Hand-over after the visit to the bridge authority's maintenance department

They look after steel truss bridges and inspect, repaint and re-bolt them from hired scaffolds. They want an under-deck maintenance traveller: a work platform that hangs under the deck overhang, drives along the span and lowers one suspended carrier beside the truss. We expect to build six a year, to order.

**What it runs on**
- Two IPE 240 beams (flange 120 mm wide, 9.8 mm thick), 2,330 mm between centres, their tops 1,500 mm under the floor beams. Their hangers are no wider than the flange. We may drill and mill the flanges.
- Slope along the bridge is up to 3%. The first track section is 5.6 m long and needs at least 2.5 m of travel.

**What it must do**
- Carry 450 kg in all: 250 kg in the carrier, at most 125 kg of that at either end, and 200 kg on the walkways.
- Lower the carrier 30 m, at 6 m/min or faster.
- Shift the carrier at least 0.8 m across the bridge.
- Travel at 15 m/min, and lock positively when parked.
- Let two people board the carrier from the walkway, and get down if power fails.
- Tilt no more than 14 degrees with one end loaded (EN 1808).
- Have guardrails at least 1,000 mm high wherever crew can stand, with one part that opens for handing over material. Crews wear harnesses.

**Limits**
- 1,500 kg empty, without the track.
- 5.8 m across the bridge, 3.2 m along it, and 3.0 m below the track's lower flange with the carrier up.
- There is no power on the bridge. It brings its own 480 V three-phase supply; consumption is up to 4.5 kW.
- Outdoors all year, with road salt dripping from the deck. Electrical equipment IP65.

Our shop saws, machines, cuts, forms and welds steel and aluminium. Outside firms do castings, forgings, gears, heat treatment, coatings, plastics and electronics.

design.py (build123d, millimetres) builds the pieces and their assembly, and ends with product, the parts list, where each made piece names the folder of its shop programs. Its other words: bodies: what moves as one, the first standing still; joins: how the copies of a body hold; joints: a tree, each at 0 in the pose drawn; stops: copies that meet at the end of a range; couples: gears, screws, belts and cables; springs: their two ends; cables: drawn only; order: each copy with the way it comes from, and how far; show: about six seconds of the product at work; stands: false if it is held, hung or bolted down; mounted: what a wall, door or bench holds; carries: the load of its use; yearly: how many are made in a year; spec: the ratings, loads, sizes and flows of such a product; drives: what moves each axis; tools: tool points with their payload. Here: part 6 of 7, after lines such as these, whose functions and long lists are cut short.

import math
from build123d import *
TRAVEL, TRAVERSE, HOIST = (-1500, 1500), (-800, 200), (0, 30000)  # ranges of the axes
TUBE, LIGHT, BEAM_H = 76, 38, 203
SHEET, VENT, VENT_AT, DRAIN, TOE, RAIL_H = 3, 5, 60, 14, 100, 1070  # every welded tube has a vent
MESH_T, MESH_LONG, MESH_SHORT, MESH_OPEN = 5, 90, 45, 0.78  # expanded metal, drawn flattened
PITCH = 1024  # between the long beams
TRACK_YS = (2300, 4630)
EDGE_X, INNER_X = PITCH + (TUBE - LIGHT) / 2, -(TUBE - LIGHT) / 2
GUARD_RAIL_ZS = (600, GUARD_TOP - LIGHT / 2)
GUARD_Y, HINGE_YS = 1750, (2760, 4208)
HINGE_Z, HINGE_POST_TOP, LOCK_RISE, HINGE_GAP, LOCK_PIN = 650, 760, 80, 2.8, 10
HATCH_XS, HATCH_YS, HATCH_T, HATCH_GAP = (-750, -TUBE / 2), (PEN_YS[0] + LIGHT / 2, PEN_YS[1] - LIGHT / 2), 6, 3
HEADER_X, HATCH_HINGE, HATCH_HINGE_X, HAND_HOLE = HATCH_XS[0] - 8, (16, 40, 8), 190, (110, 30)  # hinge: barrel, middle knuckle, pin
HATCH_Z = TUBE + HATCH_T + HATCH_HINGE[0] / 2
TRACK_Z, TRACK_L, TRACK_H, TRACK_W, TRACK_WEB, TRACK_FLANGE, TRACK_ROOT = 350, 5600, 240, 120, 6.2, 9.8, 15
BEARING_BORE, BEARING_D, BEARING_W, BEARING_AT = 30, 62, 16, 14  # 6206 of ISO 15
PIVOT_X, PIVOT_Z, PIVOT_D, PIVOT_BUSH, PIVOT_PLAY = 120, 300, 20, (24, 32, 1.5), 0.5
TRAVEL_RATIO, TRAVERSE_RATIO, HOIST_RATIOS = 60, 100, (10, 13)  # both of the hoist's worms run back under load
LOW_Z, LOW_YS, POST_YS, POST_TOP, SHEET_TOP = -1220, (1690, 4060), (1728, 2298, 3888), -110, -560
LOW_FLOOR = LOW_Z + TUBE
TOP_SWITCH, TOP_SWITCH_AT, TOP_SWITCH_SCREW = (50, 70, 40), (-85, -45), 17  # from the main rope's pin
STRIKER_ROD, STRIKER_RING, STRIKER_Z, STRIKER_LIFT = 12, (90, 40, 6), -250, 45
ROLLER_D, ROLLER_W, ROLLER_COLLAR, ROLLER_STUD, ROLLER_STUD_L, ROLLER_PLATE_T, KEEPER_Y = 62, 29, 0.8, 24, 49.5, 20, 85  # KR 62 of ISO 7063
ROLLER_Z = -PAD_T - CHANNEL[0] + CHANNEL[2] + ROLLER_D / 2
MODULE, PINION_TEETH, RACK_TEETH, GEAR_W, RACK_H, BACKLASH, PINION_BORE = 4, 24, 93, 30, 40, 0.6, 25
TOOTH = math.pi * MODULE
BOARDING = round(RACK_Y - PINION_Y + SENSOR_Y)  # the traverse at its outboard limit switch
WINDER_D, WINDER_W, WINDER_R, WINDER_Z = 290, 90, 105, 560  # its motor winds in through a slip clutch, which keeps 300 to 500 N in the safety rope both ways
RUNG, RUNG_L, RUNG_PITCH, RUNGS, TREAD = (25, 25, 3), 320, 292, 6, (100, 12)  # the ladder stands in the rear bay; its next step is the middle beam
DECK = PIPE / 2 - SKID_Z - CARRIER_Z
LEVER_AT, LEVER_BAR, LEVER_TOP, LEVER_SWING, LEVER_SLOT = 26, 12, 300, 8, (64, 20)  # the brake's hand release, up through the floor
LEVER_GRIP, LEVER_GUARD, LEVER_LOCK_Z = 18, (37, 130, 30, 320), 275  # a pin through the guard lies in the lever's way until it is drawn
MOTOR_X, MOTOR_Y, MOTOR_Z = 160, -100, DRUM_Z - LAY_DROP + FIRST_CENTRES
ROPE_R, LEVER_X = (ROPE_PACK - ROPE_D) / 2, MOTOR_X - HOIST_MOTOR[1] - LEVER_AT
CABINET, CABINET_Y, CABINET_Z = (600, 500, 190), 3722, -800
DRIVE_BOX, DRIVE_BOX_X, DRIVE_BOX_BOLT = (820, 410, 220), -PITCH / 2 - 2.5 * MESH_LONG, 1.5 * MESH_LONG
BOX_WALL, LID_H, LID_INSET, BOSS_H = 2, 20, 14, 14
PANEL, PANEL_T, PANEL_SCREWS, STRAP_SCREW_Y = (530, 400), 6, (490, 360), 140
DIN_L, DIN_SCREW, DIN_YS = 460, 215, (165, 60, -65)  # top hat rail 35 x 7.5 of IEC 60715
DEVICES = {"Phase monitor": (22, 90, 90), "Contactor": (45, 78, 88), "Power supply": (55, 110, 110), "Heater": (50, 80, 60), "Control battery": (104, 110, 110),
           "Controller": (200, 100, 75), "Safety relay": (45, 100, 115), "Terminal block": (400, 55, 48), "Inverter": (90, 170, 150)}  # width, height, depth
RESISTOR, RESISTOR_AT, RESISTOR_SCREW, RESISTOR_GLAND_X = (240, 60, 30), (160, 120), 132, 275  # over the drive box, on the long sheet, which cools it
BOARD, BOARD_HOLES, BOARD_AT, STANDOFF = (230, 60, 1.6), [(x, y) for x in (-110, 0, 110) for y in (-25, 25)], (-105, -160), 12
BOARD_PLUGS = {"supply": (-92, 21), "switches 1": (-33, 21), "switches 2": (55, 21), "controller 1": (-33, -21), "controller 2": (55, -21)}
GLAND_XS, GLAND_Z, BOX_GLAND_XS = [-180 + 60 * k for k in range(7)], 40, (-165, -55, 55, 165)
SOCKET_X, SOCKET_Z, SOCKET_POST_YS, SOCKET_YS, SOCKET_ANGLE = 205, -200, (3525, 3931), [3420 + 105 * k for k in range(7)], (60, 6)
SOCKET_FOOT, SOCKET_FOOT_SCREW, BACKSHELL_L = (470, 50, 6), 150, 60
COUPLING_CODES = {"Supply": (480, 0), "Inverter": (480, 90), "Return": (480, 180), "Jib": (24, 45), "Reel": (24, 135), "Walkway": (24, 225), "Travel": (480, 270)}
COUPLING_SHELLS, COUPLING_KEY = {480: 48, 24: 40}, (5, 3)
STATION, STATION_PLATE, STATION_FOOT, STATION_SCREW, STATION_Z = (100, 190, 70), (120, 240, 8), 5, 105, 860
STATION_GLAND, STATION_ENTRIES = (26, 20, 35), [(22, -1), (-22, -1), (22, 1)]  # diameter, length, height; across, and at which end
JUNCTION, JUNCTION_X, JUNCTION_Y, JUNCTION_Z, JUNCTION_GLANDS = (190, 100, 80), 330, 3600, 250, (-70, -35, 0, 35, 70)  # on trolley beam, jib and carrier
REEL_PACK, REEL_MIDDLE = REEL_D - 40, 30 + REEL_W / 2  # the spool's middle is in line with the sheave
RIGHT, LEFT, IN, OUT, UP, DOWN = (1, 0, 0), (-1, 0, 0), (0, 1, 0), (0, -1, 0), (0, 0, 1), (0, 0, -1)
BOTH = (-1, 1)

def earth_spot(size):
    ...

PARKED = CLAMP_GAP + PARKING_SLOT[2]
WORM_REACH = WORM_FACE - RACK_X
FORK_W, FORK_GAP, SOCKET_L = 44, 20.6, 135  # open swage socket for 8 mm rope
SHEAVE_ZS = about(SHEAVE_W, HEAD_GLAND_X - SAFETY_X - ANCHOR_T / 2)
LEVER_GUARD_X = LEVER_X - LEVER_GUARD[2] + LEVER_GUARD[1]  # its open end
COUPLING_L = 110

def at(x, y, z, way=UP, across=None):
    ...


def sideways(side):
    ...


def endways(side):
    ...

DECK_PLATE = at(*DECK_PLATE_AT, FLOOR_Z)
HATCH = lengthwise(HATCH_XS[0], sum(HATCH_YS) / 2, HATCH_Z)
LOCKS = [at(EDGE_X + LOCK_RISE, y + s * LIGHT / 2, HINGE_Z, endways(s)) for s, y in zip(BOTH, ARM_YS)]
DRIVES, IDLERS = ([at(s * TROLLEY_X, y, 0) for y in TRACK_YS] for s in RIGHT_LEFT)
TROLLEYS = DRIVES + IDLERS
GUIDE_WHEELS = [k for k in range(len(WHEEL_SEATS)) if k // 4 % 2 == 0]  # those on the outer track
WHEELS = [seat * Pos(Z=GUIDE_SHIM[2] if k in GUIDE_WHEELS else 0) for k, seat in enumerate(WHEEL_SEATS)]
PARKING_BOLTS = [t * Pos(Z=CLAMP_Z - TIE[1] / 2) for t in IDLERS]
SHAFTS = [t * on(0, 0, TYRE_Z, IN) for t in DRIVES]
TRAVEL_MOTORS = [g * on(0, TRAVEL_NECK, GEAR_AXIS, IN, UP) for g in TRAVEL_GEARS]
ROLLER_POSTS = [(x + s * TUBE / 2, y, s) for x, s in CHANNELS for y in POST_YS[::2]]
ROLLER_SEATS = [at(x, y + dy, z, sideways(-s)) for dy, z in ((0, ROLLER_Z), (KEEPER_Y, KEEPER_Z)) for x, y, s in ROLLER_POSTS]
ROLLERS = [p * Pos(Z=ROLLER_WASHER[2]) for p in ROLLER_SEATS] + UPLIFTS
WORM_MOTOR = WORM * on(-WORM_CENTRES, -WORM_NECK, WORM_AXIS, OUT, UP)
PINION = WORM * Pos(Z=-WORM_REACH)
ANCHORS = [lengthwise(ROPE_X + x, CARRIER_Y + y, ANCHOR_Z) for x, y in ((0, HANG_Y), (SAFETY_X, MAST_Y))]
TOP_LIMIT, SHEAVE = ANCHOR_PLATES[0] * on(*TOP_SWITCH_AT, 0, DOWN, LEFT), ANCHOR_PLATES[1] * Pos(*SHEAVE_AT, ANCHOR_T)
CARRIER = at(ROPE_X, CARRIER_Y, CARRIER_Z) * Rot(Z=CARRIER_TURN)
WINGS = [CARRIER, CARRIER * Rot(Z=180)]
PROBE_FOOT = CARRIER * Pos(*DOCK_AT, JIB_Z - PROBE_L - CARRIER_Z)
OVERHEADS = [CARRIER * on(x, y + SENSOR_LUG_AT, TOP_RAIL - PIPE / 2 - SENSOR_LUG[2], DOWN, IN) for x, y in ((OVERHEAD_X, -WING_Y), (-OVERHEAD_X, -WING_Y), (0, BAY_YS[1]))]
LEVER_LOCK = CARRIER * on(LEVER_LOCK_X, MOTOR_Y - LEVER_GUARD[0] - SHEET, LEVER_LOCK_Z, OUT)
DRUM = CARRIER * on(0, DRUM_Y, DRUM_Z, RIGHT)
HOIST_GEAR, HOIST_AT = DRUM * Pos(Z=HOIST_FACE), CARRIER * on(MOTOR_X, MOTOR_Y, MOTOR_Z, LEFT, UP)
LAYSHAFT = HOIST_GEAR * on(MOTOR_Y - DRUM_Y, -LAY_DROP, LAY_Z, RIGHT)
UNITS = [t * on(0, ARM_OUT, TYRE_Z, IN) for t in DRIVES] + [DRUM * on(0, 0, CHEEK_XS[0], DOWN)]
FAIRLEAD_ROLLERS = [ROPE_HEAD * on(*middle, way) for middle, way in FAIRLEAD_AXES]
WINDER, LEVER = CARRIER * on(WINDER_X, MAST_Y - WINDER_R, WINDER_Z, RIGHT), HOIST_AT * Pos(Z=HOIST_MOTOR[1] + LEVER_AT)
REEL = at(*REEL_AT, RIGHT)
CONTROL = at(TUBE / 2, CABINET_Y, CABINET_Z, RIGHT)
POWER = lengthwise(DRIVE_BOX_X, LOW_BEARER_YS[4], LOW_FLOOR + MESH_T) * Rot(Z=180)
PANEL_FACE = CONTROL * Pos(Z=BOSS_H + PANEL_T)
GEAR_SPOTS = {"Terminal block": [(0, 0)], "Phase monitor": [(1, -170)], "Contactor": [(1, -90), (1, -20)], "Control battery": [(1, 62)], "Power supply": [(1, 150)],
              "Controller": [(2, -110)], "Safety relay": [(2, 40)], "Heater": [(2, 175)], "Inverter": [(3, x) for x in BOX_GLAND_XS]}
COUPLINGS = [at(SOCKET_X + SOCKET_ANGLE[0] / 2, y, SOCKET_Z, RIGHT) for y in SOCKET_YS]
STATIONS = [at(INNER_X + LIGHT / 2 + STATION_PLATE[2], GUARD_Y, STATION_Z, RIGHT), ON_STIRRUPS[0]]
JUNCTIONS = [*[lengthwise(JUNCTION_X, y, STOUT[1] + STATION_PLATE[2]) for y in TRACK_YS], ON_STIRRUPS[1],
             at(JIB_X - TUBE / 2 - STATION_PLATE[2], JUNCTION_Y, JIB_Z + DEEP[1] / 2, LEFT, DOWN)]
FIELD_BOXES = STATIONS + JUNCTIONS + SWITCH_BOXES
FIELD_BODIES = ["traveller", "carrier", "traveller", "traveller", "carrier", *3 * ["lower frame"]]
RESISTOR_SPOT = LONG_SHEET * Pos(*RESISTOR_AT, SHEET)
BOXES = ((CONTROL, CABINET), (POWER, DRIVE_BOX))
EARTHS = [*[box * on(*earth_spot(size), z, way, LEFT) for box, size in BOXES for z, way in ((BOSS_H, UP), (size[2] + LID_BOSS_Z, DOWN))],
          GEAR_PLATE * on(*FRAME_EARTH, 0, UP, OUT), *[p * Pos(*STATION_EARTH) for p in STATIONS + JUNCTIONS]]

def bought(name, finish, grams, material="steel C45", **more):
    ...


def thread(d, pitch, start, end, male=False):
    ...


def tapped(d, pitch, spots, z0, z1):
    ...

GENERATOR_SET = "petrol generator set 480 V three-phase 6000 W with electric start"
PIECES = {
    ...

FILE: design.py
    **{f"{name} coupling": bought(f"bulkhead connector M25 IP65 with elbow plug, shell {COUPLING_SHELLS[volts]}, keyed at {angle} degrees, {volts} V", "chrome",
                                  420 if volts > 24 else 300, "brass C360", threads=[thread(25, 1.5, (0, 0, 0), (0, 0, -30), True)]) for name, (volts, angle) in COUPLING_CODES.items()},
    "Backshell": bought("sealed backshell M25 with cable clamp IP68", "nickel", 140, "brass C360", threads=tapped(25, 1.5, [(0, 0)], 0, 27)),
}
PIECES["Traverse output"]["threads"] = tapped(10, 1.5, [(0, 0)], 0.5 - WORM_REACH, 26 - WORM_REACH)


# ---------------------------------------------------------------- joins

def nos(name, *numbers):
    return [f"{name}-{k}" for k in numbers]


def run(name, last, first=1):
    return nos(name, *range(first, last + 1))


def twice(names, times=2):
    return [name for name in names for _ in range(times)]


def join(how, names, *mates):
    """Joins each copy to its partner in each list of mates; a shorter list repeats."""
    return [[name, partners[k % len(partners)], how] for partners in mates for k, name in enumerate(names)]


def weld(names, *mates):
    """MIG welds: 5356 wire in aluminium, G3Si1 in steel. Those on sleeves are dressed flush where a bolt or pad seats."""
    return join("weld", names, *mates)


OUTER, MIDDLE, SIDE = ["Outer beam-1"], ["Middle beam-1"], ["Side beam-1"]
CHORDS, SILLS, FLOOR = run("Lower chord", 2), run("Carrier sill", 2), ["Centre floor-1"]
LONG_SHEETS, LONG_MESHES = ["Long sheet-1", "Cabinet sheet-1"], ["Long mesh-1", "Hatch mesh-1"]
POST_BEAMS = OUTER + MIDDLE + 6 * SIDE + 3 * MIDDLE + 2 * OUTER + 2 * MIDDLE
OUTER_MESHES, HATCH_BEARERS, HATCH_STRINGERS = ["Outer mesh-1", "Filler mesh-1"], nos("Bearer", 9, 10), ["Header stringer-1", "End stringer-1"]
LIFT_OUT, LIFT_OUT_KERBS = [*run("Gap mesh", 2), "Short mesh-1", "Stub mesh-1"], [*run("Panel kerb", 2), "Short kerb-1", "Panel kerb-3"]
SIDE_PLATES = run("Drive side plate", 4) + run("Idler side plate", 4)
ARMS = ["Gear arm-1", "Bearing arm-1", "Gear arm-2", "Bearing arm-2"]
PANEL_GEAR = [(f"{name}-{k}", rail + 1) for name, spots in GEAR_SPOTS.items() for k, (rail, _) in enumerate(spots, 1)]
JOINS = [
    *weld(run("Beam cap", 6), twice(OUTER + MIDDLE + SIDE)),
    *weld(["Cross member-1", "End member-1", *run("Trolley beam", 2), *run("Bearer", 3)], OUTER, MIDDLE),
    *weld(["End member-2", *run("Trolley beam", 4, 3), *run("Bearer", 6, 4), *HATCH_BEARERS], SIDE, MIDDLE),
    *weld(run("Hanger sleeve", 4), run("Trolley beam", 4)),
    *weld(run("Channel sleeve", 12), twice(SIDE + MIDDLE, 6)),
    *weld(run("Rack sleeve", 4), SIDE),
    *weld(run("Well bearer", 2), OUTER + SIDE),
    *weld(run("Well trimmer", 2), run("Well bearer", 2), nos("Trolley beam", 2, 4)),
    *weld(run("Outer stringer", 2), run("End member", 2), nos("Bearer", 1, 4)),
    *weld(run("Gap stringer", 2), nos("Bearer", 1, 4), nos("Trolley beam", 1, 3)),
    *weld(run("Stub stringer", 2), nos("Bearer", 2, 5), nos("Trolley beam", 1, 3)),
    *weld(run("Middle stringer", 2), nos("Bearer", 2, 5), nos("Bearer", 3, 6)),
    *weld(["Inner stringer-1", *HATCH_STRINGERS], nos("Bearer", 3, 6, 10), ["Trolley beam-2", "Bearer-9", "Trolley beam-4"]),
    *weld(run("Stringer shoe", 8), [*run("Trolley beam", 4), "End member-1", *run("End member", 2), "Cross member-4"]),
    *weld(OUTER_MESHES, run("End member", 2), nos("Bearer", 1, 4), run("Outer stringer", 2), OUTER + SIDE, MIDDLE),
    *weld(LONG_MESHES, nos("Bearer", 2, 5), nos("Bearer", 3, 6), run("Middle stringer", 2), ["Inner stringer-1", "Header stringer-1"], OUTER + SIDE, MIDDLE),
    *weld(run("End mesh", 2), run("Well trimmer", 2), MIDDLE),
    *weld(run("Gap ledge", 4) + run("Stub ledge", 4), [*MIDDLE, *OUTER, *MIDDLE, *SIDE, "Stub stringer-1", *OUTER, *MIDDLE, *SIDE]),
    *weld(LIFT_OUT_KERBS, LIFT_OUT),

    *weld(["Corner mesh-1", "Gland plate-1"], ["Trolley beam-1"], ["Bearer-2"], [*MIDDLE, "Stub stringer-1"]),
    *weld(["Deck ring-1"], ["Filler mesh-1"]),
    *weld(["Hatch ledge-1", "Lock pad-1"], [*MIDDLE, "Bearer-9"]),
    *weld(HATCH_BEARERS, ["Hatch header-1"], ["Hatch mesh-1"]),
    *weld(["Hatch mesh-1", *run("Hatch hinge", 2)], ["Hatch header-1"]),
    *weld(run("Hatch leaf", 2), ["Hatch-1"]),
    *weld(run("Nip plate", 8), twice(run("Trolley beam", 4))),
    *weld(run("Barrier plate", 4), twice(OUTER + SIDE)),
    *weld(run("Buffer plate", 4), OUTER + SIDE),
    *weld(run("Buffer gusset", 8), twice(run("Buffer plate", 4)), twice(OUTER + SIDE)),
    *weld(run("Knee gusset", 8), twice(run("Trolley beam", 4)), MIDDLE),
    *weld(["Cage stringer-1"], ["Cross member-1"], ["End member-1"]),
    *weld(["Cage mesh-1"], ["Cross member-1"], ["End member-1"], ["Cage stringer-1"], OUTER, MIDDLE),
    *weld(run("Tube cap", 4), twice(CHORDS)),
    *weld(run("Cage side rail", 4), twice(nos("Guard post", 12, 14)), twice(nos("Guard post", 13, 15))),
    *weld(run("Cage end rail", 2), ["Guard post-12"], ["Guard post-14"]),
    *weld(run("End toe board", 2), ["Cross member-1", "End member-2"]),
    *weld(run("End toe board", 5, 3), ["Long mesh-1", *twice(["Hatch mesh-1"])], MIDDLE, OUTER + 2 * SIDE),
    *weld(run("Guard post", 15), POST_BEAMS),
    *weld(run("Post gusset", 13), nos("Guard post", 1, 2, 3, 5, 7, 8, 9, 10, 11, 13, 15) + run("Hinge post", 2),
          OUTER + MIDDLE + 4 * SIDE + 3 * MIDDLE + OUTER + MIDDLE + 2 * OUTER),
    *weld(run("Corner gusset", 4), nos("Guard post", 4, 6, 12, 14), 2 * SIDE + OUTER + MIDDLE),
    *weld(run("Gap rail", 2) + run("Stub rail", 2), twice(nos("Guard post", 3, 8)), twice(nos("Guard post", 7, 5))),
    *weld([*run("Guard end rail", 6, 3), "Cage end rail-3"], [*run("Long rail", 2), *nos("Guard post", 6, 6), "Long rail-3"], nos("Guard post", 10, 10, 11, 11, 9)),
    *weld(["End top rail-1", "End top rail-1", "Cage end rail-3"], ["Guard post-9", "End brace-1", "End brace-1"]),
    *weld(run("Guard rail", 6), twice(run("Guard post", 3)), twice(["Guard post-13", "Guard post-15", "Guard post-4"])),
    *weld(run("Guard end rail", 2), ["Guard post-4"], ["Guard post-15"]),
    *weld(run("Long rail", 3), ["Guard post-5", "Guard post-5", "Hinge post-1"], ["Guard post-6", "Guard post-6", "Hinge post-2"]),
    *weld(run("Hinge post", 2), OUTER, run("Sway brace", 2)),
    *weld(["Sway brace-1"], ["Sway brace-2"]),
    *weld(run("Hinge stop", 4), twice(run("Hinge post", 2))),
    *weld(run("Post cap", 20), [*run("Guard post", 15), *run("Hinge post", 2), "End top rail-1", *run("Loop arm", 2)]),
    *weld(run("Loop arm", 2), ["Loop rail-1"]),
    *weld(run("Loop brace", 2), run("Loop arm", 2), ["Loop rail-1"]),
    *weld(nos("Station plate", 1, 3, 4, 6, 7, 8), ["Guard post-2", *run("Trolley beam", 2), "Jib-1", "Lower post-3", "Lower post-3"]),
    *weld(nos("Station plate", 2, 5), ["Stirrup-1"], ["Stirrup-2"]),

    *weld(run("Drop lug", 16), twice(SIDE_PLATES)),
    *join("press", run("Bearing outer", 32), twice(run("Load wheel", 16))),
    *join("snap", run("Bore circlip", 16), run("Load wheel", 16)),
    *join("snap", run("Spindle circlip", 16), run("Wheel spindle", 16)),
    *join("snap", [*run("Shaft circlip", 4), "Drum circlip-1"], twice([*run("Drive shaft", 2), "Drum shaft-1"])),
    *join("press", run("Pivot bush", 4), ARMS),

    *weld([*run("Cross member", 4, 2), *nos("Bearer", 7, 8), *run("Generator bearer", 2), "Box bearer-1"], CHORDS[:1], CHORDS[1:]),
    *weld(run("Lower post", 6), twice(CHORDS, 3)),
    *weld(["Engine stringer-1", "Lower stringer-1", "Landing stringer-1"], ["Cross member-3", "Bearer-8", "Box bearer-1"], ["Generator bearer-2", "Box bearer-1", "Cross member-4"]),
    *weld(["Bearer-8", "Box bearer-1", "Cross member-4"], ["Lower mesh-1"]),
    *weld(run("Short sheet", 2) + run("Short coping", 2), nos("Lower post", 1, 4), nos("Lower post", 2, 5)),
    *weld(LONG_SHEETS + run("Long coping", 2), nos("Lower post", 2, 5), nos("Lower post", 3, 6)),
    *weld(run("Short sheet", 2) + LONG_SHEETS, CHORDS),
    *weld(["Cross member-5", "Jib beam-1"], nos("Lower post", 2, 3), nos("Lower post", 5, 6)),
    *weld([*run("Sheet ledge", 2), "End coping-1"], [*nos("Lower post", 1, 4), "End sheet-1"]),
    *weld(run("Cabinet strap", 2), CHORDS[1:], ["Long coping-2"]),
    *weld(["Cross member-5", "Jib beam-1", "Jib cap-1", "Anchor plate-1", "Safety plate-1", "Reel plate-1", "Dock probe-1", "Dock lug-1", "Filler lug-1"], ["Jib-1"]),
    *join("press", run("Anchor bush", 2), ["Anchor plate-1", "Safety plate-1"]),
    *join("snap", run("Pin circlip", 2), ["Load pin-1", "Anchor pin-1"]),
    *join("press", ["Nose pin-1"], ["Dock probe-1"]),
    *join("clamp", ["Filler neck-1"], ["Generator tank-1"]),
    *weld(run("Roller plate", 4), nos("Lower post", 1, 3, 4, 6)),
    *weld(["Gear plate-1", *nos("Roller plate", 2, 4)], ["Jib beam-1"]),
    *weld(["Pinion guard-1"], ["Gear plate-1"]),
    *weld(run("Bolt sleeve", 8), 2 * run("Generator bearer", 2) + twice(["Box bearer-1", SILLS[0]])),
    *weld(run("Socket post", 2), ["Socket foot-1"], ["Socket rail-1"]),
    *join("press", run("Standoff", 6), ["Mounting panel-1"]),  # self-clinching: the sheet flows into their grooves
    *[[name, f"DIN rail-{rail}", "snap"] for name, rail in PANEL_GEAR],

    *weld(run("Carrier joist", 4) + run("Hoist bearer", 2) + run("Wing floor", 2) + FLOOR, SILLS[:1], SILLS[1:]),
    *weld([*run("Hoist bearer", 2), "Front band-1", "Rear band-1", *run("Bay lower post", 4), *run("Stirrup", 2), "Mast foot-1", *run("Ladder stile", 2), "Lever guard-1"], FLOOR),
    *weld(["Mast foot-1", "Head plate-1", "Reel plate-2", "Dock stay-1"], ["Mast-1"]),
    *weld(["Head plate-1", "Dock stay-1"], ["Dock socket-1"]),
    *weld(["Ladder tread-1", *run("Rung", RUNGS - 1)], ["Ladder stile-1"], ["Ladder stile-2"]),
    *weld(run("Ladder stile", 2), run("Bay rail", 2), run("Bay rail", 4, 3)),
    *weld(run("Sensor lug", 3), [*run("Wing hoop", 2), "Bay rail-4"]),
    *weld(run("Wing rib", 2) + run("Wing band", 2) + run("Wing hoop", 2), run("Wing floor", 2)),
    *weld(run("Wing post", 4), twice(run("Wing floor", 2)), twice(run("Wing hoop", 2)), twice(run("Wing end rail", 2)), run("Wing side rail", 4)),
    *weld(run("Wing side rail", 4), twice(run("Wing hoop", 2))),
    *weld(["Trim bracket-1"], ["Wing floor-2"]),
    *weld(run("Bay lower post", 4) + run("Bay upper post", 4), twice(run("Bay rail", 2))),
    *weld(run("Bay upper post", 4), twice(run("Bay rail", 4, 3))),
    *weld(nos("Bay rail", 1, 3), nos("Bay rail", 2, 4)),
    *weld(run("Stirrup", 2), ["Head plate-1"], ["Bay rail-1"], ["Bay rail-3"]),
    *weld(run("Wing rib", 2), run("Carrier joist", 2), run("Carrier joist", 4, 3)),
    *weld(run("Skid", 2), ["Guard hoop-1"], ["Skid bar-1"]),
    *weld(run("Guard foot", 6), 2 * run("Skid", 2) + 2 * ["Guard hoop-1"]),
    *weld(run("Drum flange", 2), ["Drum barrel-1"], run("Drum hub", 2)),
    *join("linked", ["Rope pack-1"], ["Drum barrel-1"]),
]


# ---------------------------------------------------------------- order of assembly

FROM_ABOVE, FROM_BELOW = (0, 0, 1700), (0, 0, -700)


def put(names, way=None, travel=300, *further):
    step = {"put": [names] if isinstance(names, str) else names}
    if further:
        return {**step, "path": [[travel * v for v in way], *further]}
    return {**step, "from": list(way), "travel": travel} if way else step


def aside(name, steps, *way_in):
    """A group that is built on the bench and then fitted."""
    return [{"group": name, "steps": steps}, put(f"@{name}", *way_in)]


def members(steps):
    return [name for step in steps for name in (members(step["steps"]) if "group" in step else step["put"]) if name[0] != "@"]


def turn(place, way):
    return tuple((place * Pos(*way)).position - place.position)


def spot(place, *point):
    return tuple((place * Pos(*(point or (0, 0, 0)))).position)


def unit_parts(axis, k=1):
    return [f"{name}-{k}" for name, piece in PIECES.items() if piece.get("bought") == PIECES[f"{axis} reducer"]["bought"]]


def wheel_steps(k, inward):
    outward = tuple(-v for v in inward)
    steps = [put(f"Load wheel-{k}"), *[put([f"Bearing outer-{b}", f"Bearing inner-{b}"], outward, 60) for b in (2 * k, 2 * k - 1)],
             put(f"Bore circlip-{k}", outward, 30), put(f"Wheel spindle-{k}", outward, 60), put(f"Spindle circlip-{k}", inward, 30)]
    if k - 1 in GUIDE_WHEELS:
        steps.append(put(f"Guide shim-{GUIDE_WHEELS.index(k - 1) + 1}", outward, 60))
    return [*aside(f"wheel {k}", steps, inward, 100), put(f"Spindle nut-{k}", outward, 50)]


def side_plate_steps(k):
    side = BOTH[(k - 1) % 2]
    inward, outward = endways(-side), endways(side)
    steps = [put(SIDE_PLATES[k - 1]), put(run("Drop lug", 2 * k, 2 * k - 1), inward, 30), *wheel_steps(2 * k - 1, inward), *wheel_steps(2 * k, inward)]
    if k > 4:
        steps += [put(f"Uplift spacer-{k - 4}", inward, 80), put([f"Roller stud-{k + 4}", f"Roller-{k + 4}"], inward, 120), put(f"Roller nut-{k + 4}", outward, 50)]
    steps += [put(f"Wheel hood-{k}", outward, 80), put(run("Hood screw", 2 * k, 2 * k - 1), outward, 30)]
    way_in = (45, FROM_ABOVE) if k > 4 else (200, (0, -20, 70), FROM_ABOVE) if side < 0 else (90,)
    return [*aside(f"side plate {k}", steps, outward, *way_in), put(f"Hanger nut-{k}", outward, 40), put(run("Tie bolt", 2 * k, 2 * k - 1), outward, 70, FROM_ABOVE)]


def trolley_steps(t):
    a, b = 2 * t - 1, 2 * t
    hanger = [put(f"Hanger pin-{t}", OUT, 190, FROM_BELOW), put(f"Hanger bush-{a}", OUT, 90, FROM_BELOW), put(f"Hanger bush-{b}", IN, 90, FROM_BELOW)]
    plates = [*side_plate_steps(a), *side_plate_steps(b)]
    if t > len(DRIVES):
        return [*hanger, *aside(f"clamp {t - 2}", [put(f"Clamp bar-{t - 2}"), put([f"Parking bolt-{t - 2}", f"Parking dog-{t - 2}"], DOWN, 60)], OUT, 200), *plates]
    spring = [put(f"Tie bar-{t}"), put(f"Spring rod-{t}", UP, 60), put(f"Jam nut-{a}", DOWN, 20),
              *[put(f"{name}-{k}", UP, 220) for name, k in (("Jam nut", b), ("Spring nut", t), ("Spring cup", t), ("Tyre spring", t), ("Rocker bar", t))]]
    shaft = [put(f"Drive shaft-{t}"), put(f"Shaft key-{a}", RIGHT, 30), put([f"Tyre hub-{t}", f"Tyre-{t}"], IN, 200),
             put(f"Shaft circlip-{a}", OUT, 250), put(f"Shaft circlip-{b}", IN, 150), put(f"Shaft key-{b}", RIGHT, 120)]
    gear = [put(f"Gear arm-{t}"), put(f"Pivot bush-{a}", IN, 30), put(unit_parts("Travel", t), OUT, 60), put(run("Flange screw", 4 * t, 4 * t - 3), IN, 40)]
    bearing = [put(f"Bearing arm-{t}"), put(f"Pivot bush-{b}", OUT, 30), put([f"Flange unit-{t}", f"Flange insert-{t}"], IN, 60),
               put(run("Unit bolt", 4 * t, 4 * t - 3), IN, 60), put(f"Set screw-{t}", turn(UNITS[t - 1], OUT), 80)]
    return [*hanger, *aside(f"spring pack {t}", spring, OUT, 200), put(f"Pivot pin-{t}", OUT, 280), *aside(f"tyre {t}", shaft, OUT), *plates,
            *aside(f"gear arm {t}", gear, OUT, 158, FROM_ABOVE), *aside(f"bearing arm {t}", bearing, IN, 100),
            *[put(names, way, 50) for k, way in ((a, OUT), (b, IN)) for names in (f"Pivot washer-{k}", f"Pivot nut-{k}", run("Tie bolt", 16 + 2 * k, 15 + 2 * k))]]


def earthed(k, *further):
    way = turn(EARTHS[k - 1], UP)
    return [put(f"{name}-{k}", way, 100, *further) for name in ("Earth lug", "Earth screw")]


def capped(name, first, last):
    return [put(nos(name, *range(first, last, 2)), OUT, 50), put(nos(name, *range(first + 1, last + 1, 2)), IN, 50)]


FRAME_WELDMENT = [
    put(MIDDLE), put(run("Trolley beam", 2), RIGHT), put(run("Trolley beam", 4, 3), LEFT), put(run("Hanger sleeve", 4), OUT, 160),
    put(["Cross member-1", "End member-1", *run("Bearer", 3)], RIGHT), put(OUTER, RIGHT), put(["End member-2", *run("Bearer", 6, 4), *HATCH_BEARERS], LEFT), put(SIDE, LEFT),
    put(run("Channel sleeve", 12), UP), put(run("Rack sleeve", 4), LEFT, 100), *capped("Beam cap", 1, 6),
    put([f"{name} stringer-{k}" for name in ("Outer", "Gap", "Stub", "Middle") for k in (1, 2)], UP), put(["Inner stringer-1", *HATCH_STRINGERS, *run("Well bearer", 2)], UP),
    put([*run("Well trimmer", 2), *run("Gap ledge", 4), *run("Stub ledge", 4), "Hatch header-1"], UP), put(["Hatch ledge-1", "Lock pad-1"], UP),
    put(nos("Stringer shoe", 1, 2, 3, 4, 6, 7), DOWN, 100), put([*OUTER_MESHES, *LONG_MESHES, "Corner mesh-1"], UP), put(["Deck ring-1", "Deck plate-1"], UP),
    put([*run("End mesh", 2), "Gland plate-1", "Hatch-1"], UP), *[put([f"Hatch hinge-{k}", f"Hatch leaf-{k}"], UP) for k in (1, 2)],
    put(run("Buffer plate", 4) + run("Station plate", 4, 3) + run("Knee gusset", 8) + run("Nip plate", 8) + run("Barrier plate", 4), UP),
    put(run("Buffer gusset", 8), UP), put("Cage stringer-1", UP), put("Stringer shoe-5", DOWN, 100), put("Cage mesh-1", UP),
    put(run("Guard post", 15) + run("Hinge post", 2), UP), put(run("End toe board", 5) + run("Post gusset", 13) + run("Corner gusset", 4), UP, 1500),
    put([*run("Cage side rail", 2), *run("Guard rail", 2), "Long rail-3", "Sway brace-1", *nos("Hinge stop", 1, 3)], RIGHT, 100), put("Sway brace-2", RIGHT, 100),
    put([*run("Cage side rail", 4, 3), *run("Guard rail", 6, 3), *run("Long rail", 2), *run("Gap rail", 2), *run("Stub rail", 2), *nos("Hinge stop", 2, 4)], LEFT, 100),
    put([*run("Cage end rail", 3), *run("Guard end rail", 6), "End top rail-1"], OUT, 100), put("End brace-1", OUT, 100), put(run("Post cap", 17), UP, 50),
    put(["Post cap-18", "Station plate-1"], RIGHT, 100)]
FOLDING_RAIL = [put("Loop rail-1"), put("Loop arm-1", OUT, 50), put("Loop arm-2", IN, 50), put(run("Loop brace", 2), UP, 60), put(run("Post cap", 20, 19), RIGHT, 30)]
FRAME_STEPS = [
    *FRAME_WELDMENT,
    put("Lock tongue-1", DOWN, 100), put(run("Tongue screw", 2), DOWN, 100), put("Hatch lock-1", DOWN, 100), put(run("Lock screw", 2), IN, 60, FROM_BELOW),
    put(run("Light barrier", 2) + run("Reflector", 2), RIGHT, 80), put(run("Reflector screw", 4), RIGHT, 80), put(run("Gland", 16, 14), UP, 100),
    put(nos("Buffer", 1, 3), RIGHT, 50), put(nos("Buffer", 2, 4), LEFT, 50),
    *[put(nos("Travel switch", *ks) + nos("Buffer nut", *ks), way, 35, (0, 0, 300)) for ks, way in (((1, 3), LEFT), ((2, 4), RIGHT))],
    put(run("Channel bolt", 6) + run("Harness eye", 6), UP, 240, (60, 0, 0), FROM_ABOVE), put(run("Isolating pad", 12), DOWN, 50),
    put(run("Isolating pad", 16, 13), RIGHT, 30), put("Rack-1", DOWN, 150), put(run("Rack bolt", 4), LEFT, 120),
    *aside("folding rail", FOLDING_RAIL, RIGHT, 100), put(run("Hinge washer", 2), UP, 150), put(["Hinge bolt-1", "Lock pin-1"], OUT, 120), put(["Hinge bolt-2", "Lock pin-2"], IN, 120),
    put("Hinge nut-1", IN, 40), put("Hinge nut-2", OUT, 40),
    *[step for t in range(1, len(TROLLEYS) + 1) for step in trolley_steps(t)],
    *[step for k, (sheet, kerb, y) in enumerate(zip(LIFT_OUT, LIFT_OUT_KERBS, twice((-270, 200))), 1)
      for step in aside(f"floor panel {k}", [put(sheet), put(kerb, UP, 50)], UP, 10, (0, y, 0), FROM_ABOVE)], put(run("Floor screw", 16), UP, 60),
    put("Control station-1", RIGHT, 100), put(run("Station screw", 2), RIGHT, 100), put(run("Junction box", 2), UP, 100), put(run("Station screw", 8, 5), UP, 100),
    *earthed(6), *earthed(8), *earthed(9)]
PANEL_STEPS = [
    put("Mounting panel-1"), put(run("Standoff", 6), LEFT, 20), put("Interface board-1", RIGHT, 30), put(run("Board screw", 6), RIGHT, 30),
    put(run("DIN rail", 3), RIGHT, 30), put(run("Rail screw", 6), RIGHT, 30), *[put(name, RIGHT, 150) for name, rail in PANEL_GEAR if rail < 4]]
TRAVERSE_STEPS = [put("Motor plate-1"), put(unit_parts("Traverse"), RIGHT, 100), put(run("Worm bolt", 4), LEFT, 50), put("Pinion key-1", IN, 20), put("Pinion-1", LEFT, 120),
                  put("Pinion washer-1", LEFT, 100), put("Pinion bolt-1", LEFT, 100)]
LOWER_STEPS = [
    put(CHORDS[0]), put([*run("Cross member", 4, 2), *nos("Bearer", 7, 8), *run("Generator bearer", 2), "Box bearer-1"], RIGHT), put(CHORDS[1], RIGHT),
    put(["Engine stringer-1", "Lower stringer-1", "Landing stringer-1", *run("Lower post", 6), *run("Bolt sleeve", 6)], UP), put("Lower mesh-1", UP, 1100), *capped("Tube cap", 1, 4), put("Stringer shoe-8", DOWN, 100),
    put([*run("Short sheet", 2), *LONG_SHEETS, *run("Sheet ledge", 2)], UP, 1100), put([*run("Short coping", 2), *run("Long coping", 2)], UP, 500),
    put(run("Cabinet strap", 2), RIGHT, 50), put(["Cross member-5", "Jib beam-1"], UP), put(["Jib-1", "Gear plate-1", *run("Roller plate", 4)], UP, 400),
    put(["Jib cap-1", *run("Station plate", 8, 7)], IN, 50), put("Dock probe-1", DOWN, 100), put(["Safety plate-1", "Reel plate-1"], RIGHT, 50),
    put(["Anchor plate-1", "Station plate-6", "Pinion guard-1", "Dock lug-1", "Filler lug-1"], LEFT, 100), put("Anchor bush-1", LEFT, 30), put("Anchor bush-2", RIGHT, 30),
    *[step for k, (_, _, s) in enumerate(2 * ROLLER_POSTS, 1) for step in (
        put(f"Roller washer-{k}", sideways(-s), 100), *[put(f"Wear washer-{k}", sideways(-s), 100)] * (k <= len(ROLLER_POSTS)),
        put([f"Roller stud-{k}", f"Roller-{k}"], sideways(-s), 140), put(f"Roller washer-{k + 8}", sideways(s), 40), put(f"Roller nut-{k}", sideways(s), 40))],
    *aside("traverse drive", TRAVERSE_STEPS, RIGHT, 120), put(run("Motor washer", 4), RIGHT, 120), put(run("Motor bolt", 4), RIGHT, 120), put(run("Limit switch", 2), RIGHT, 120), *earthed(5),
    put([f"{name}-1" for name, piece in PIECES.items() if piece.get("bought") == GENERATOR_SET], UP, 10, (40, 0, 0), (0, -1300, 0)), put("Drive box-1", UP, 200),
    put("Filler neck-1", UP, 600), put(run("Filler screw", 2), UP, 100),
    *aside("end sheet", [put("End sheet-1"), put("End coping-1", UP, 50)], OUT, 100), put(run("Sheet screw", 6), OUT, 50),
    put(["Reel hub-1", "Reel spool-1"], RIGHT, 400), put(run("Reel bolt", 4), LEFT, 120),
    put(nos("Floor bolt", 1, 2), UP, 700), put(nos("Floor bolt", 3, 4), UP, 70, (200, 0, 0), FROM_ABOVE), *earthed(3),
    put(run("Floor nut", 4) + run("Box bolt", 2), DOWN, 80), put("DIN rail-4", UP, 250), put(nos("Rail screw", 7, 8), UP, 250),
    *[put(name, UP, 250) for name, rail in PANEL_GEAR if rail == 4], put([*run("Gland", 11, 8), "Gland-17"], RIGHT, 50),
    put("Brake resistor-1", RIGHT, 100), put(run("Resistor screw", 2), RIGHT, 100), put(run("Resistor nut", 2), LEFT, 30),
    *aside("drive box lid", [put("Drive box lid-1"), *earthed(4)], UP, 100), put(run("Lid screw", 8, 5), UP, 50),
    *aside("cabinet", [put("Control cabinet-1"), *earthed(1)], RIGHT), put(run("Cabinet screw", 4), LEFT, 60),
    *aside("panel", PANEL_STEPS, RIGHT), put(run("Panel screw", 4), RIGHT), put(run("Gland", 7), UP, 50),
    *aside("cabinet lid", [put("Cabinet lid-1"), *earthed(2)], UP, 30, (300, 0, 0)), put(run("Lid screw", 4), RIGHT, 60),
    *aside("socket stand", [put("Socket foot-1"), put(run("Socket post", 2), UP, 50), put("Socket rail-1", UP, 50), put([f"{name} coupling-1" for name in COUPLING_CODES], RIGHT, 60),
                            put(run("Backshell", 7), LEFT, 40)], UP, 100), put(run("Foot screw", 2), UP, 30),
    put("Junction box-4", LEFT, 100), put(run("Station screw", 12, 11), LEFT, 100), *earthed(11), put(["Isolator-1", "Breaker-1"], IN, 100), put(run("Station screw", 16, 13), IN, 150),
    put("Probe nose-1", DOWN, 60), put("Nose pin-1", turn(PROBE_FOOT, LEFT), 80),
    put(run("Rope socket", 2), DOWN, 70), put("Load pin-1", LEFT, 80), put("Anchor pin-1", RIGHT, 80), put("Pin circlip-1", RIGHT, 10, (0, 100, 0)), put("Pin circlip-2", LEFT, 10, (0, 100, 0)),
    put(["Top switch-1", "Striker-1"], LEFT, 100), put(run("Switch screw", 2), LEFT, 80), put("Dock switch-1", UP, 200),
    put(["Sheave block-1", "Cable sheave-1"], RIGHT, 50), put("Sheave bolt-1", RIGHT, 140)]
DRUM_STEPS = [put("Drum barrel-1"), put("Drum flange-1", turn(DRUM, DOWN), 50), put("Drum flange-2", turn(DRUM, UP), 50),
              put("Drum hub-1", turn(DRUM, DOWN), 50), put("Drum hub-2", turn(DRUM, UP), 50), {"put": ["Rope pack-1"], "in_place": "wound"},
              put(run("Rope clamp", 2), turn(DRUM, DOWN), 30), put(run("Clamp bolt", 2), turn(DRUM, DOWN), 30)]
GEAR_SIDE, UNIT_SIDE, REAR = turn(CARRIER, RIGHT), turn(CARRIER, LEFT), turn(CARRIER, IN)
UNDER_SILL, THROUGH_BAY = ((0, 0, -15), turn(CARRIER, (0, 600, 0))), (turn(CARRIER, (0, 300, 0)), FROM_ABOVE)
HOIST_STEPS = [
    put("Drum shaft-1"), put("Drum spacer-1", GEAR_SIDE, 250), put(run("Drum key", 2), REAR, 30), *aside("drum", DRUM_STEPS, UNIT_SIDE, 350),
    put("Drum circlip-1", UNIT_SIDE, 100), put("Bearing cheek-1", UNIT_SIDE, 100),
    put(["Flange unit-3", "Flange insert-3"], UNIT_SIDE, 60), put(run("Unit bolt", 12, 9), UNIT_SIDE, 60), put("Set screw-3", turn(UNITS[2], OUT), 80),
    put(["Cam switch-1", "Cam hub-1"], UNIT_SIDE, 80), put(run("Cam bolt", 2), UNIT_SIDE, 160), put("Set screw-4", turn(UNITS[2], OUT), 80),
    *aside("hoist gear", [put("Gear cheek-1"), put(unit_parts("Hoist"), GEAR_SIDE, 400), put(run("Flange screw", 12, 9), UNIT_SIDE, 40)], GEAR_SIDE, 520),
    put(run("Cheek pad", 2), UP, 80)]
GUARD_STEPS = [put("Skid-1"), put("Skid bar-1", GEAR_SIDE, 50), put("Skid-2", GEAR_SIDE, 50), put("Guard hoop-1", UP, 500), put(run("Guard foot", 6), UP, 60)]
LADDER_STEPS = [put("Ladder stile-1"), put(["Ladder tread-1", *run("Rung", RUNGS - 1)], REAR, 50), put("Ladder stile-2", REAR, 50)]
CARRIER_STEPS = [
    put(SILLS[0]), put(run("Bolt sleeve", 8, 7), UP, 60), put(FLOOR, UP, 60), put(SILLS[1], DOWN, 60),
    put(run("Carrier joist", 4) + run("Hoist bearer", 2), DOWN, 100), put(run("Wing floor", 2), UP, 50), put(run("Wing rib", 2), DOWN, 100),
    put([*run("Bay lower post", 4), *run("Stirrup", 2)], UP), put("Mast foot-1", UP, 300, turn(CARRIER, (0, 700, 0))), put("Mast-1", UP, 1500),
    *[put(name, UP, 1500) for name in ("Front band-1", "Rear band-1", *run("Bay rail", 2))],
    put(run("Bay upper post", 4), UP, 1000), put("Bay rail-3", UP, 500), put("Bay rail-4", UP, 500), *aside("ladder", LADDER_STEPS, UNIT_SIDE, 10, REAR, (0, 0, 1900)),
    put("Lever guard-1", UP, 1500), put("Dock stay-1", UP, 400, turn(CARRIER, (0, -50, 0)), (0, 0, 600)), put("Dock socket-1", UP, 800), put("Head plate-1", UP, 50),
    put(nos("Station plate", 2, 5), GEAR_SIDE, 50, *THROUGH_BAY), put("Reel plate-2", GEAR_SIDE, 50, *THROUGH_BAY),
    *[step for k, wing in enumerate(WINGS, 1) for step in (
        *aside(f"wing end {k}", [put(f"Wing post-{2 * k - 1}"), put(f"Wing end rail-{k}", turn(wing, IN), 50), put(f"Wing post-{2 * k}", turn(wing, IN), 50),
                                 put(nos("Wing side rail", 2 * k - 1, 2 * k), turn(wing, LEFT), 50)], UP),
        put(f"Wing hoop-{k}", UP, 1100), put(f"Wing band-{k}", turn(wing, RIGHT), 550))],
    put("Trim bracket-1", GEAR_SIDE, 200, FROM_ABOVE),
    put(run("Sensor lug", 3), REAR, 40, (0, 0, 400)), put(run("Overhead switch", 3), DOWN, 50, turn(CARRIER, (0, 40, 0)), (0, 0, 400)),
    *aside("hoist", HOIST_STEPS, DOWN, 400),
    put(run("Cheek bolt", 3), GEAR_SIDE, 70, *UNDER_SILL), put(run("Cheek bolt", 6, 4), UNIT_SIDE, 70, *UNDER_SILL),
    put(run("Cheek nut", 3), UNIT_SIDE, 30, *UNDER_SILL), put(run("Cheek nut", 6, 4), GEAR_SIDE, 30, *UNDER_SILL),
    *aside("hoist guard", GUARD_STEPS, DOWN, 500), put(run("Sill bolt", 2), UP, 100, (0, 60, 0), FROM_ABOVE), put(run("Guard bolt", 2), UP, 1500),
    *[put(f"Guard bolt-{k}", UP, 300, turn(CARRIER, (0, -40, 0)), turn(CARRIER, (s * 700, 0, 0))) for k, s in zip((3, 4), BOTH)], put(run("Guard nut", 6), DOWN, 100),
    put(["Fairlead-1", *run("Fairlead roller", 4)], UP, 50), put(run("Fairlead screw", 4), UP, 150), put(run("Carrier eye", 2), DOWN, 100),
    put("Dock funnel-1", UP, 50), put(run("Funnel screw", 2), DOWN, 50, turn(CARRIER, (0, -300, 0))), put("Lock pin-3", turn(CARRIER, OUT), 300),
    put("Rope grab-1", DOWN, 80, turn(CARRIER, (0, 700, 0))), put(run("Grab bolt", 2), UP, 50),
    put(["Winder case-1", "Winder spool-1"], REAR, 400, FROM_ABOVE), put(run("Reel bolt", 8, 5), UNIT_SIDE, 60, (0, 0, 60), turn(CARRIER, (0, -600, 0))),
    put([*run("Gland", 13, 12), "Cable grip-1"], UP, 50),
    put("Trim weight-1", UP, 200, turn(CARRIER, (200, 0, 0)), FROM_ABOVE), put(run("Trim bolt", 2), GEAR_SIDE, 200, FROM_ABOVE),
    put("Tilt switch-1", UP, 50, *THROUGH_BAY), put(run("Tilt screw", 2), UP, 60, *THROUGH_BAY),
    put(["Control station-2", "Junction box-3"], GEAR_SIDE, 10, *THROUGH_BAY), put(nos("Station screw", 3, 4, 9, 10), GEAR_SIDE, 100, *THROUGH_BAY),
    *earthed(7, *THROUGH_BAY), *earthed(10, *THROUGH_BAY)]
CHANNEL_STEPS = [put("Left channel-1", LEFT, 80), put("Right channel-1", RIGHT, 80)]
RAIL_STOPS = [*[put(run("Channel nut", last, last - 5), DOWN, 25, (36 * s, 0, 0), (0, 0, -90), (-400 * s, 0, 0)) for last, s in ((6, 1), (12, -1))],
              put(nos("Stop block", 1, 3), OUT, 80), put(nos("Stop block", 2, 4), IN, 100), put(run("Stop bolt", 2), LEFT, 60), put(run("Stop bolt", 4, 3), RIGHT, 60)]
# The tracks are on the bridge already, and it is the traveller that is run onto their ends
TRACK_STEPS = [put(run("Track", 2), RIGHT, TRACK_L), put(run("End stop", 4), DOWN, 100), put(run("End stop bolt", 8), UP, 60), put(run("End stop nut", 8), DOWN, 60)]
ORDER = [*FRAME_STEPS, *aside("lower frame", LOWER_STEPS + CHANNEL_STEPS, DOWN), *RAIL_STOPS, *aside("carrier", CARRIER_STEPS, DOWN, 1500), *TRACK_STEPS]


# ---------------------------------------------------------------- bodies and joints

def hinge(name, carrier, place, way=UP, **more):
    return {"name": name, "type": "hinge", "on": carrier, "moves": name, "at": spot(place), "axis": turn(place, way), **more}


MOVING = {
    **{f"wheel {k}": [f"Load wheel-{k}", f"Bore circlip-{k}", *nos("Bearing outer", 2 * k - 1, 2 * k)] for k in range(1, len(WHEELS) + 1)},
    **{f"roller {k}": [f"Roller-{k}"] for k in range(1, len(ROLLERS) + 1)},
    **{f"rocker {k}": [f"Gear arm-{k}", f"Bearing arm-{k}", f"Rocker bar-{k}", f"Flange unit-{k}", *nos("Pivot bush", 2 * k - 1, 2 * k),
                       *run("Tie bolt", 16 + 4 * k, 13 + 4 * k), *run("Unit bolt", 4 * k, 4 * k - 3), *run("Flange screw", 4 * k, 4 * k - 3),
                       *[f"Travel {part}-{k}" for part in ("reducer", "stator", "brake", "cowl", "encoder")]] for k in (1, 2)},
    **{f"tyre {k}": [f"Drive shaft-{k}", f"Tyre hub-{k}", f"Tyre-{k}", f"Travel output-{k}", *nos("Shaft key", 2 * k - 1, 2 * k),
                     *nos("Shaft circlip", 2 * k - 1, 2 * k), f"Flange insert-{k}", f"Set screw-{k}"] for k in (1, 2)},
    **{f"travel rotor {k}": [f"Travel rotor-{k}"] for k in (1, 2)},
    **{f"parking dog {k}": [f"Parking dog-{k}"] for k in (1, 2)}, "deck plate": ["Deck plate-1"],
    "folding rail": members(FOLDING_RAIL), **{f"lock pin {k}": [f"Lock pin-{k}"] for k in (1, 2, 3)},
    "hatch": ["Hatch-1", *run("Hatch leaf", 2), "Lock tongue-1", *run("Tongue screw", 2)],
    "striker": ["Striker-1"], "sheave": ["Cable sheave-1"], "winder": ["Winder spool-1"], "brake lever": ["Brake lever-1"],
    **{f"fairlead roller {k}": [f"Fairlead roller-{k}"] for k in range(1, len(FAIRLEAD_ROLLERS) + 1)},
    "pinion": ["Traverse output-1", "Pinion-1", "Pinion key-1", "Pinion washer-1", "Pinion bolt-1"], "traverse rotor": ["Traverse rotor-1"], "reel": ["Reel spool-1"],
    "hoist drum": [*members(DRUM_STEPS), "Drum shaft-1", *run("Drum key", 2), "Drum circlip-1", "Drum spacer-1", "Hoist output-1", "Flange insert-3", "Cam hub-1", *nos("Set screw", 3, 4)],
    "hoist layshaft": ["Hoist layshaft-1"], "hoist rotor": ["Hoist rotor-1"]}


def rest_of(steps):
    return [name for name in members(steps) if not any(name in body for body in MOVING.values())]


ROPE_TOP = spot(ANCHORS[0], 0, 0, -SOCKET_L)
HATCH_REST = (HATCH_XS[0] + EDGE_X - LIGHT / 2, GUARD_RAIL_ZS[0] + LIGHT / 2 - HATCH_Z)  # open, the hatch leans past centre on the left guard's knee rail
HATCH_OPEN = round(90 + math.degrees(math.atan2(*HATCH_REST) + math.asin(HATCH_HINGE[0] / 2 / math.hypot(*HATCH_REST))), 2)
PINS_DRAWN, PINS_HOME = ({f"lock pin {k}": way for k in (1, 2)} for way in (51, 0))
JOINTS = [
    # and each trolley rocks a little on its hanger pin to share the load
    {"name": "travel", "type": "slide", "on": "track", "moves": "traveller", "at": (0, TRACK_YS[0], DECK + TRACK_Z), "axis": RIGHT, "range": TRAVEL},
    {"name": "traverse", "type": "slide", "on": "traveller", "moves": "lower frame", "at": (-PITCH / 2, POST_YS[2], DECK + ROLLER_Z), "axis": IN, "range": TRAVERSE},
    # Empty, the carrier hangs level. It leans toward a wing that is loaded alone, and past 10 degrees the tilt switch stops every drive; the lean isn't a joint
    {"name": "hoist", "type": "cord", "on": "lower frame", "moves": "carrier", "at": ROPE_TOP, "axis": DOWN, "range": HOIST},
    *[hinge(f"wheel {k}", "traveller", w * Pos(Z=BEARING_AT + BEARING_W)) for k, w in enumerate(WHEELS, 1)],
    *[hinge(f"roller {k}", "lower frame" if k <= len(ROLLER_SEATS) else "traveller", r * Pos(Z=ROLLER_COLLAR + ROLLER_W / 2)) for k, r in enumerate(ROLLERS, 1)],
    # The spring holds each rocker's tyre against the track; the range is its give over a splice, and no stop ends it
    *[hinge(f"rocker {k}", "traveller", t * Pos(PIVOT_X, 0, PIVOT_Z), IN, range=(-2, 0)) for k, t in enumerate(DRIVES, 1)],
    *[hinge(f"tyre {k}", f"rocker {k}", p) for k, p in enumerate(SHAFTS, 1)],
    *[hinge(f"travel rotor {k}", f"rocker {k}", p) for k, p in enumerate(TRAVEL_MOTORS, 1)],
    *[hinge(f"parking dog {k}", "traveller", p, type="slide", range=(0, PARKED)) for k, p in enumerate(PARKING_BOLTS, 1)],
    hinge("deck plate", "traveller", DECK_PLATE, type="screw", pitch=3, range=(0, 5 * 360), comes_out=True),
    # Flat, the rail lies on its stops; upright, a ball lock pin goes through each arm and its post and holds it
    hinge("folding rail", "traveller", at(EDGE_X, sum(HINGE_YS) / 2, HINGE_Z), OUT, range=(0, 90), holds_by="hand", after=PINS_DRAWN),
    *[hinge(f"lock pin {k}", "folding rail", p, type="slide", range=(0, 100), comes_out=True) for k, p in enumerate(LOCKS, 1)],
    hinge("hatch", "traveller", HATCH, LEFT, range=(0, HATCH_OPEN), holds_by="hand", after={"traverse": BOARDING}),
    hinge("striker", "lower frame", TOP_LIMIT * Pos(Z=TOP_SWITCH[2] / 2), IN, type="slide", range=(0, STRIKER_LIFT), holds_by="load"),
    hinge("lock pin 3", "carrier", LEVER_LOCK, type="slide", range=(0, 100), comes_out=True),
    hinge("brake lever", "carrier", LEVER, IN, range=(0, LEVER_SWING), holds_by="hand", after={"lock pin 3": 70}),

    hinge("sheave", "lower frame", SHEAVE * Pos(Z=sum(SHEAVE_ZS) / 2)), hinge("winder", "carrier", WINDER * Pos(Z=WINDER_W / 2)),
    *[hinge(f"fairlead roller {k}", "carrier", p) for k, p in enumerate(FAIRLEAD_ROLLERS, 1)],
    hinge("pinion", "lower frame", PINION), hinge("traverse rotor", "lower frame", WORM_MOTOR), hinge("reel", "lower frame", REEL),
    hinge("hoist drum", "carrier", DRUM, DOWN, range=[round(math.degrees(v / ROPE_R)) for v in HOIST]),
    hinge("hoist layshaft", "carrier", LAYSHAFT), hinge("hoist rotor", "carrier", HOIST_AT)]
COUPLES = [
    *[{"follows": f"wheel {k}", "drive": "travel", "between": [f"Track-{(k - 1) // 4 % 2 + 1}", f"Load wheel-{k}"], "friction": True} for k in range(1, len(WHEELS) + 1)],
    *[{"follows": f"tyre {k}", "drive": "travel", "between": [f"Tyre-{k}", f"Track-{k}"], "friction": True} for k in (1, 2)],
    *[{"follows": f"travel rotor {k}", "drive": f"tyre {k}", "ratio": TRAVEL_RATIO, "between": [f"Travel rotor-{k}", f"Travel output-{k}"], "unit": True} for k in (1, 2)],
    *[{"follows": f"roller {k}", "drive": "traverse", "between": [f"Roller-{k}", f"{side} channel-1"], "friction": True} for k, side in enumerate(twice(["Left", "Right"]), 1)],
    {"follows": "pinion", "drive": "traverse", "ratio": 360 / (TOOTH * PINION_TEETH), "between": ["Pinion-1", "Rack-1"]},
    {"follows": "traverse rotor", "drive": "pinion", "ratio": TRAVERSE_RATIO, "between": ["Traverse rotor-1", "Traverse output-1"], "unit": True},
    # Rope and cable pay out as from their top layers; on the drum's first layer a turn gives 21% less
    {"follows": "hoist", "drive": "hoist drum", "ratio": math.radians(ROPE_R), "drum": "Rope pack-1"},
    {"follows": "reel", "drive": "hoist", "ratio": -math.degrees(2 / REEL_PACK), "cable": True},
    {"follows": "winder", "drive": "hoist", "ratio": math.degrees(2 / (WINDER_D - 40)), "cable": True},
    {"follows": "hoist layshaft", "drive": "hoist drum", "ratio": HOIST_RATIOS[1], "between": ["Hoist layshaft-1", "Hoist output-1"], "unit": True},
    {"follows": "hoist rotor", "drive": "hoist layshaft", "ratio": HOIST_RATIOS[0], "between": ["Hoist rotor-1", "Hoist layshaft-1"], "unit": True}]


# ---------------------------------------------------------------- ropes and cables

def via(body, place, point, way):
    return [body, spot(place, *point), turn(place, Vector(way).normalized())]


def on_frame(*point_and_way):
    return via("traveller", at(0, 0, 0), point_and_way[:3], point_and_way[3])


def on_lower(*point_and_way):
    return via("lower frame", at(0, 0, 0), point_and_way[:3], point_and_way[3])


def on_carrier(*point_and_way):
    return via("carrier", CARRIER, point_and_way[:3], point_and_way[3])


def cable(d, *points, finish="black rubber"):
    return {"d": d, "finish": finish, "through": list(points)}


def terminal(name, x=0, side=1):
    """Where a wire enters a device of the control panel, in the panel's coordinates."""
    if name in BOARD_PLUGS:
        return BOARD_AT[0] + BOARD_PLUGS[name][0], BOARD_AT[1] + BOARD_PLUGS[name][1], STANDOFF - PANEL_T + BOARD[2]
    kind, _, number = name.partition("-")
    (rail, middle), (_, h, depth) = GEAR_SPOTS[kind][int(number or 1) - 1], DEVICES[kind]
    return middle + x, DIN_YS[rail] + side * 0.39 * h, 0.7 * depth


def jumper(a, b, top, face=PANEL_FACE):
    """A bundle of panel wires that arches from one terminal to another."""
    way = (b[0] - a[0], b[1] - a[1], 0)
    crown = [(a[0] + f * way[0], a[1] + f * way[1]) for f in (0, 0.5, 1)]
    rise = min(math.hypot(*way) / 2, 45)
    points = [(a, UP), ((*crown[0], top - rise), UP), ((*crown[1], top), way), ((*crown[2], top - rise), DOWN), (b, DOWN)]
    return cable(4, *[via("lower frame", face, *p) for p in points], finish="blue plastic")


def riser(k):
    """From the terminal strip through its gland to a coupling's plug."""
    strip = DIN_YS[0] + DEVICES["Terminal block"][1] / 2
    return cable(14, *[via("lower frame", CONTROL, (GLAND_XS[k], y, GLAND_Z), IN) for y in (strip, CABINET[1] / 2 + 35)],
                 via("lower frame", COUPLINGS[k], (0, -50, COUPLING_L), IN))


def from_coupling(k):
    return via("lower frame", COUPLINGS[k], (0, 0, -SOCKET_ANGLE[1] - BACKSHELL_L), DOWN)


def into_inverter(k):
    return [via("lower frame", POWER, (BOX_GLAND_XS[k], y, GLAND_Z), OUT) for y in (DRIVE_BOX[1] / 2 + 35, DEVICES["Inverter"][1] / 2)]


def inverter_bus(k):
    """Loops the supply, the DC link and the control bus from one inverter to the next."""
    _, h, depth = DEVICES["Inverter"]
    return jumper(*[(BOX_GLAND_XS[k + n] + x, 0.39 * h, BOSS_H + 0.7 * depth) for n, x in enumerate((20, -20))], BOSS_H + depth + 10, POWER)


def resistor_lead():
    """Silicone cable from the hoist's inverter round the drive box: two cores for the resistor, two for its thermal switch, and earth."""
    (w, h, _), (length, _, height), low = DEVICES["Inverter"], RESISTOR, LOW_FLOOR + MESH_T + GLAND_Z
    return cable(12, via("lower frame", POWER, (BOX_GLAND_XS[3] + w / 2, 0.39 * h, GLAND_Z), RIGHT),
                 *[via("lower frame", POWER, (RESISTOR_GLAND_X, DRIVE_BOX[1] / 2 + y, GLAND_Z), IN) for y in (-70, 35)],
                 on_lower(-410, 3065, low, OUT), *[on_lower(x, 2980, low, LEFT) for x in (-500, -940)], on_lower(-1030, 2980, low + 90, UP),
                 via("lower frame", RESISTOR_SPOT, (-length / 2, -18, height / 2), RIGHT))


def box_entry(k, gland, leaving=-1):
    """A gland of a control station, the isolator or the breaker."""
    x, end = STATION_ENTRIES[gland]
    return via(FIELD_BODIES[k], FIELD_BOXES[k], (x, end * (STATION[1] / 2 + STATION_GLAND[1]), STATION_GLAND[2]), endways(end * leaving))


def junction(k, side, gland, leaving=1):
    """A gland of junction box k; side 1 looks inboard on the trolley beams and in the carrier, and down on the jib."""
    return via(FIELD_BODIES[len(STATIONS) + k], JUNCTIONS[k], (side * (JUNCTION[1] / 2 + 20), -JUNCTION_GLANDS[gland], JUNCTION[2] / 2), sideways(side * leaving))


def motor_entry(body, place, motor, side, leaving=-1):
    return via(body, place, (motor[0] / 2 + 20, side * 45, motor[1] / 2), endways(side * leaving))


def lug_end(k, leaving=-1):
    body = "lower frame" if k <= 5 else FIELD_BODIES[k - 6]
    return via(body, EARTHS[k - 1], (18, 0, 3.5), sideways(leaving))


def earth_wire(*points):
    return cable(4, *points, finish="green plastic")


def lid_bond(k):
    """From a box's earth screw to its lid's, with slack to lift the lid aside."""
    box, size = BOXES[k]
    x, y = earth_spot(size)
    return earth_wire(lug_end(2 * k + 1, 1), via("lower frame", box, (x - 160, y, size[2] / 2), UP), lug_end(2 * k + 2))


def plate_bond(k):
    """From the earth terminal of a station or junction box to the frame that carries it."""
    body, box, half = FIELD_BODIES[k], FIELD_BOXES[k], (STATION[0] if k < len(STATIONS) else JUNCTION[1]) / 2
    return earth_wire(via(body, box, (half, -55, 14), RIGHT), via(body, box, (82, -82, 9), OUT), lug_end(k + 6))


def lanyard(k):
    """From a lock pin's handle to its arm."""
    return cable(2, via(f"lock pin {k + 1}", LOCKS[k], (35, 0, 26), RIGHT), via("folding rail", LOCKS[k], (110, 0, 95), RIGHT),
                 via("folding rail", LOCKS[k], (170, 0, 0), DOWN), finish="steel")


def lever_lanyard():
    return cable(2, via("lock pin 3", LEVER_LOCK, (-35, 0, 26), LEFT), via("carrier", LEVER_LOCK, (-70, -100, 20), OUT),
                 on_carrier(LEVER_GUARD_X - LEVER_GUARD[1] - SHEET, MOTOR_Y, 90, RIGHT), finish="steel")


def sensor_plug(body, place, way, leaving=-1):
    """The angled plug on a barrel switch's tail, which looks along one of the switch's own ways."""
    return via(body, place, Vector(way) * 9 + Vector(0, 0, 31), Vector(way) * leaving)


def to_wing(side):
    """Up a wing's front leg and under its top rail to the overhead switch."""
    return (on_carrier(side * 415, -205, 640, UP), on_carrier(side * 430, -200, 940, (side * 0.3, 0, 1)), on_carrier(side * 540, -210, 1030, sideways(side)),
            sensor_plug("carrier", OVERHEADS[side < 0], endways(-side)))
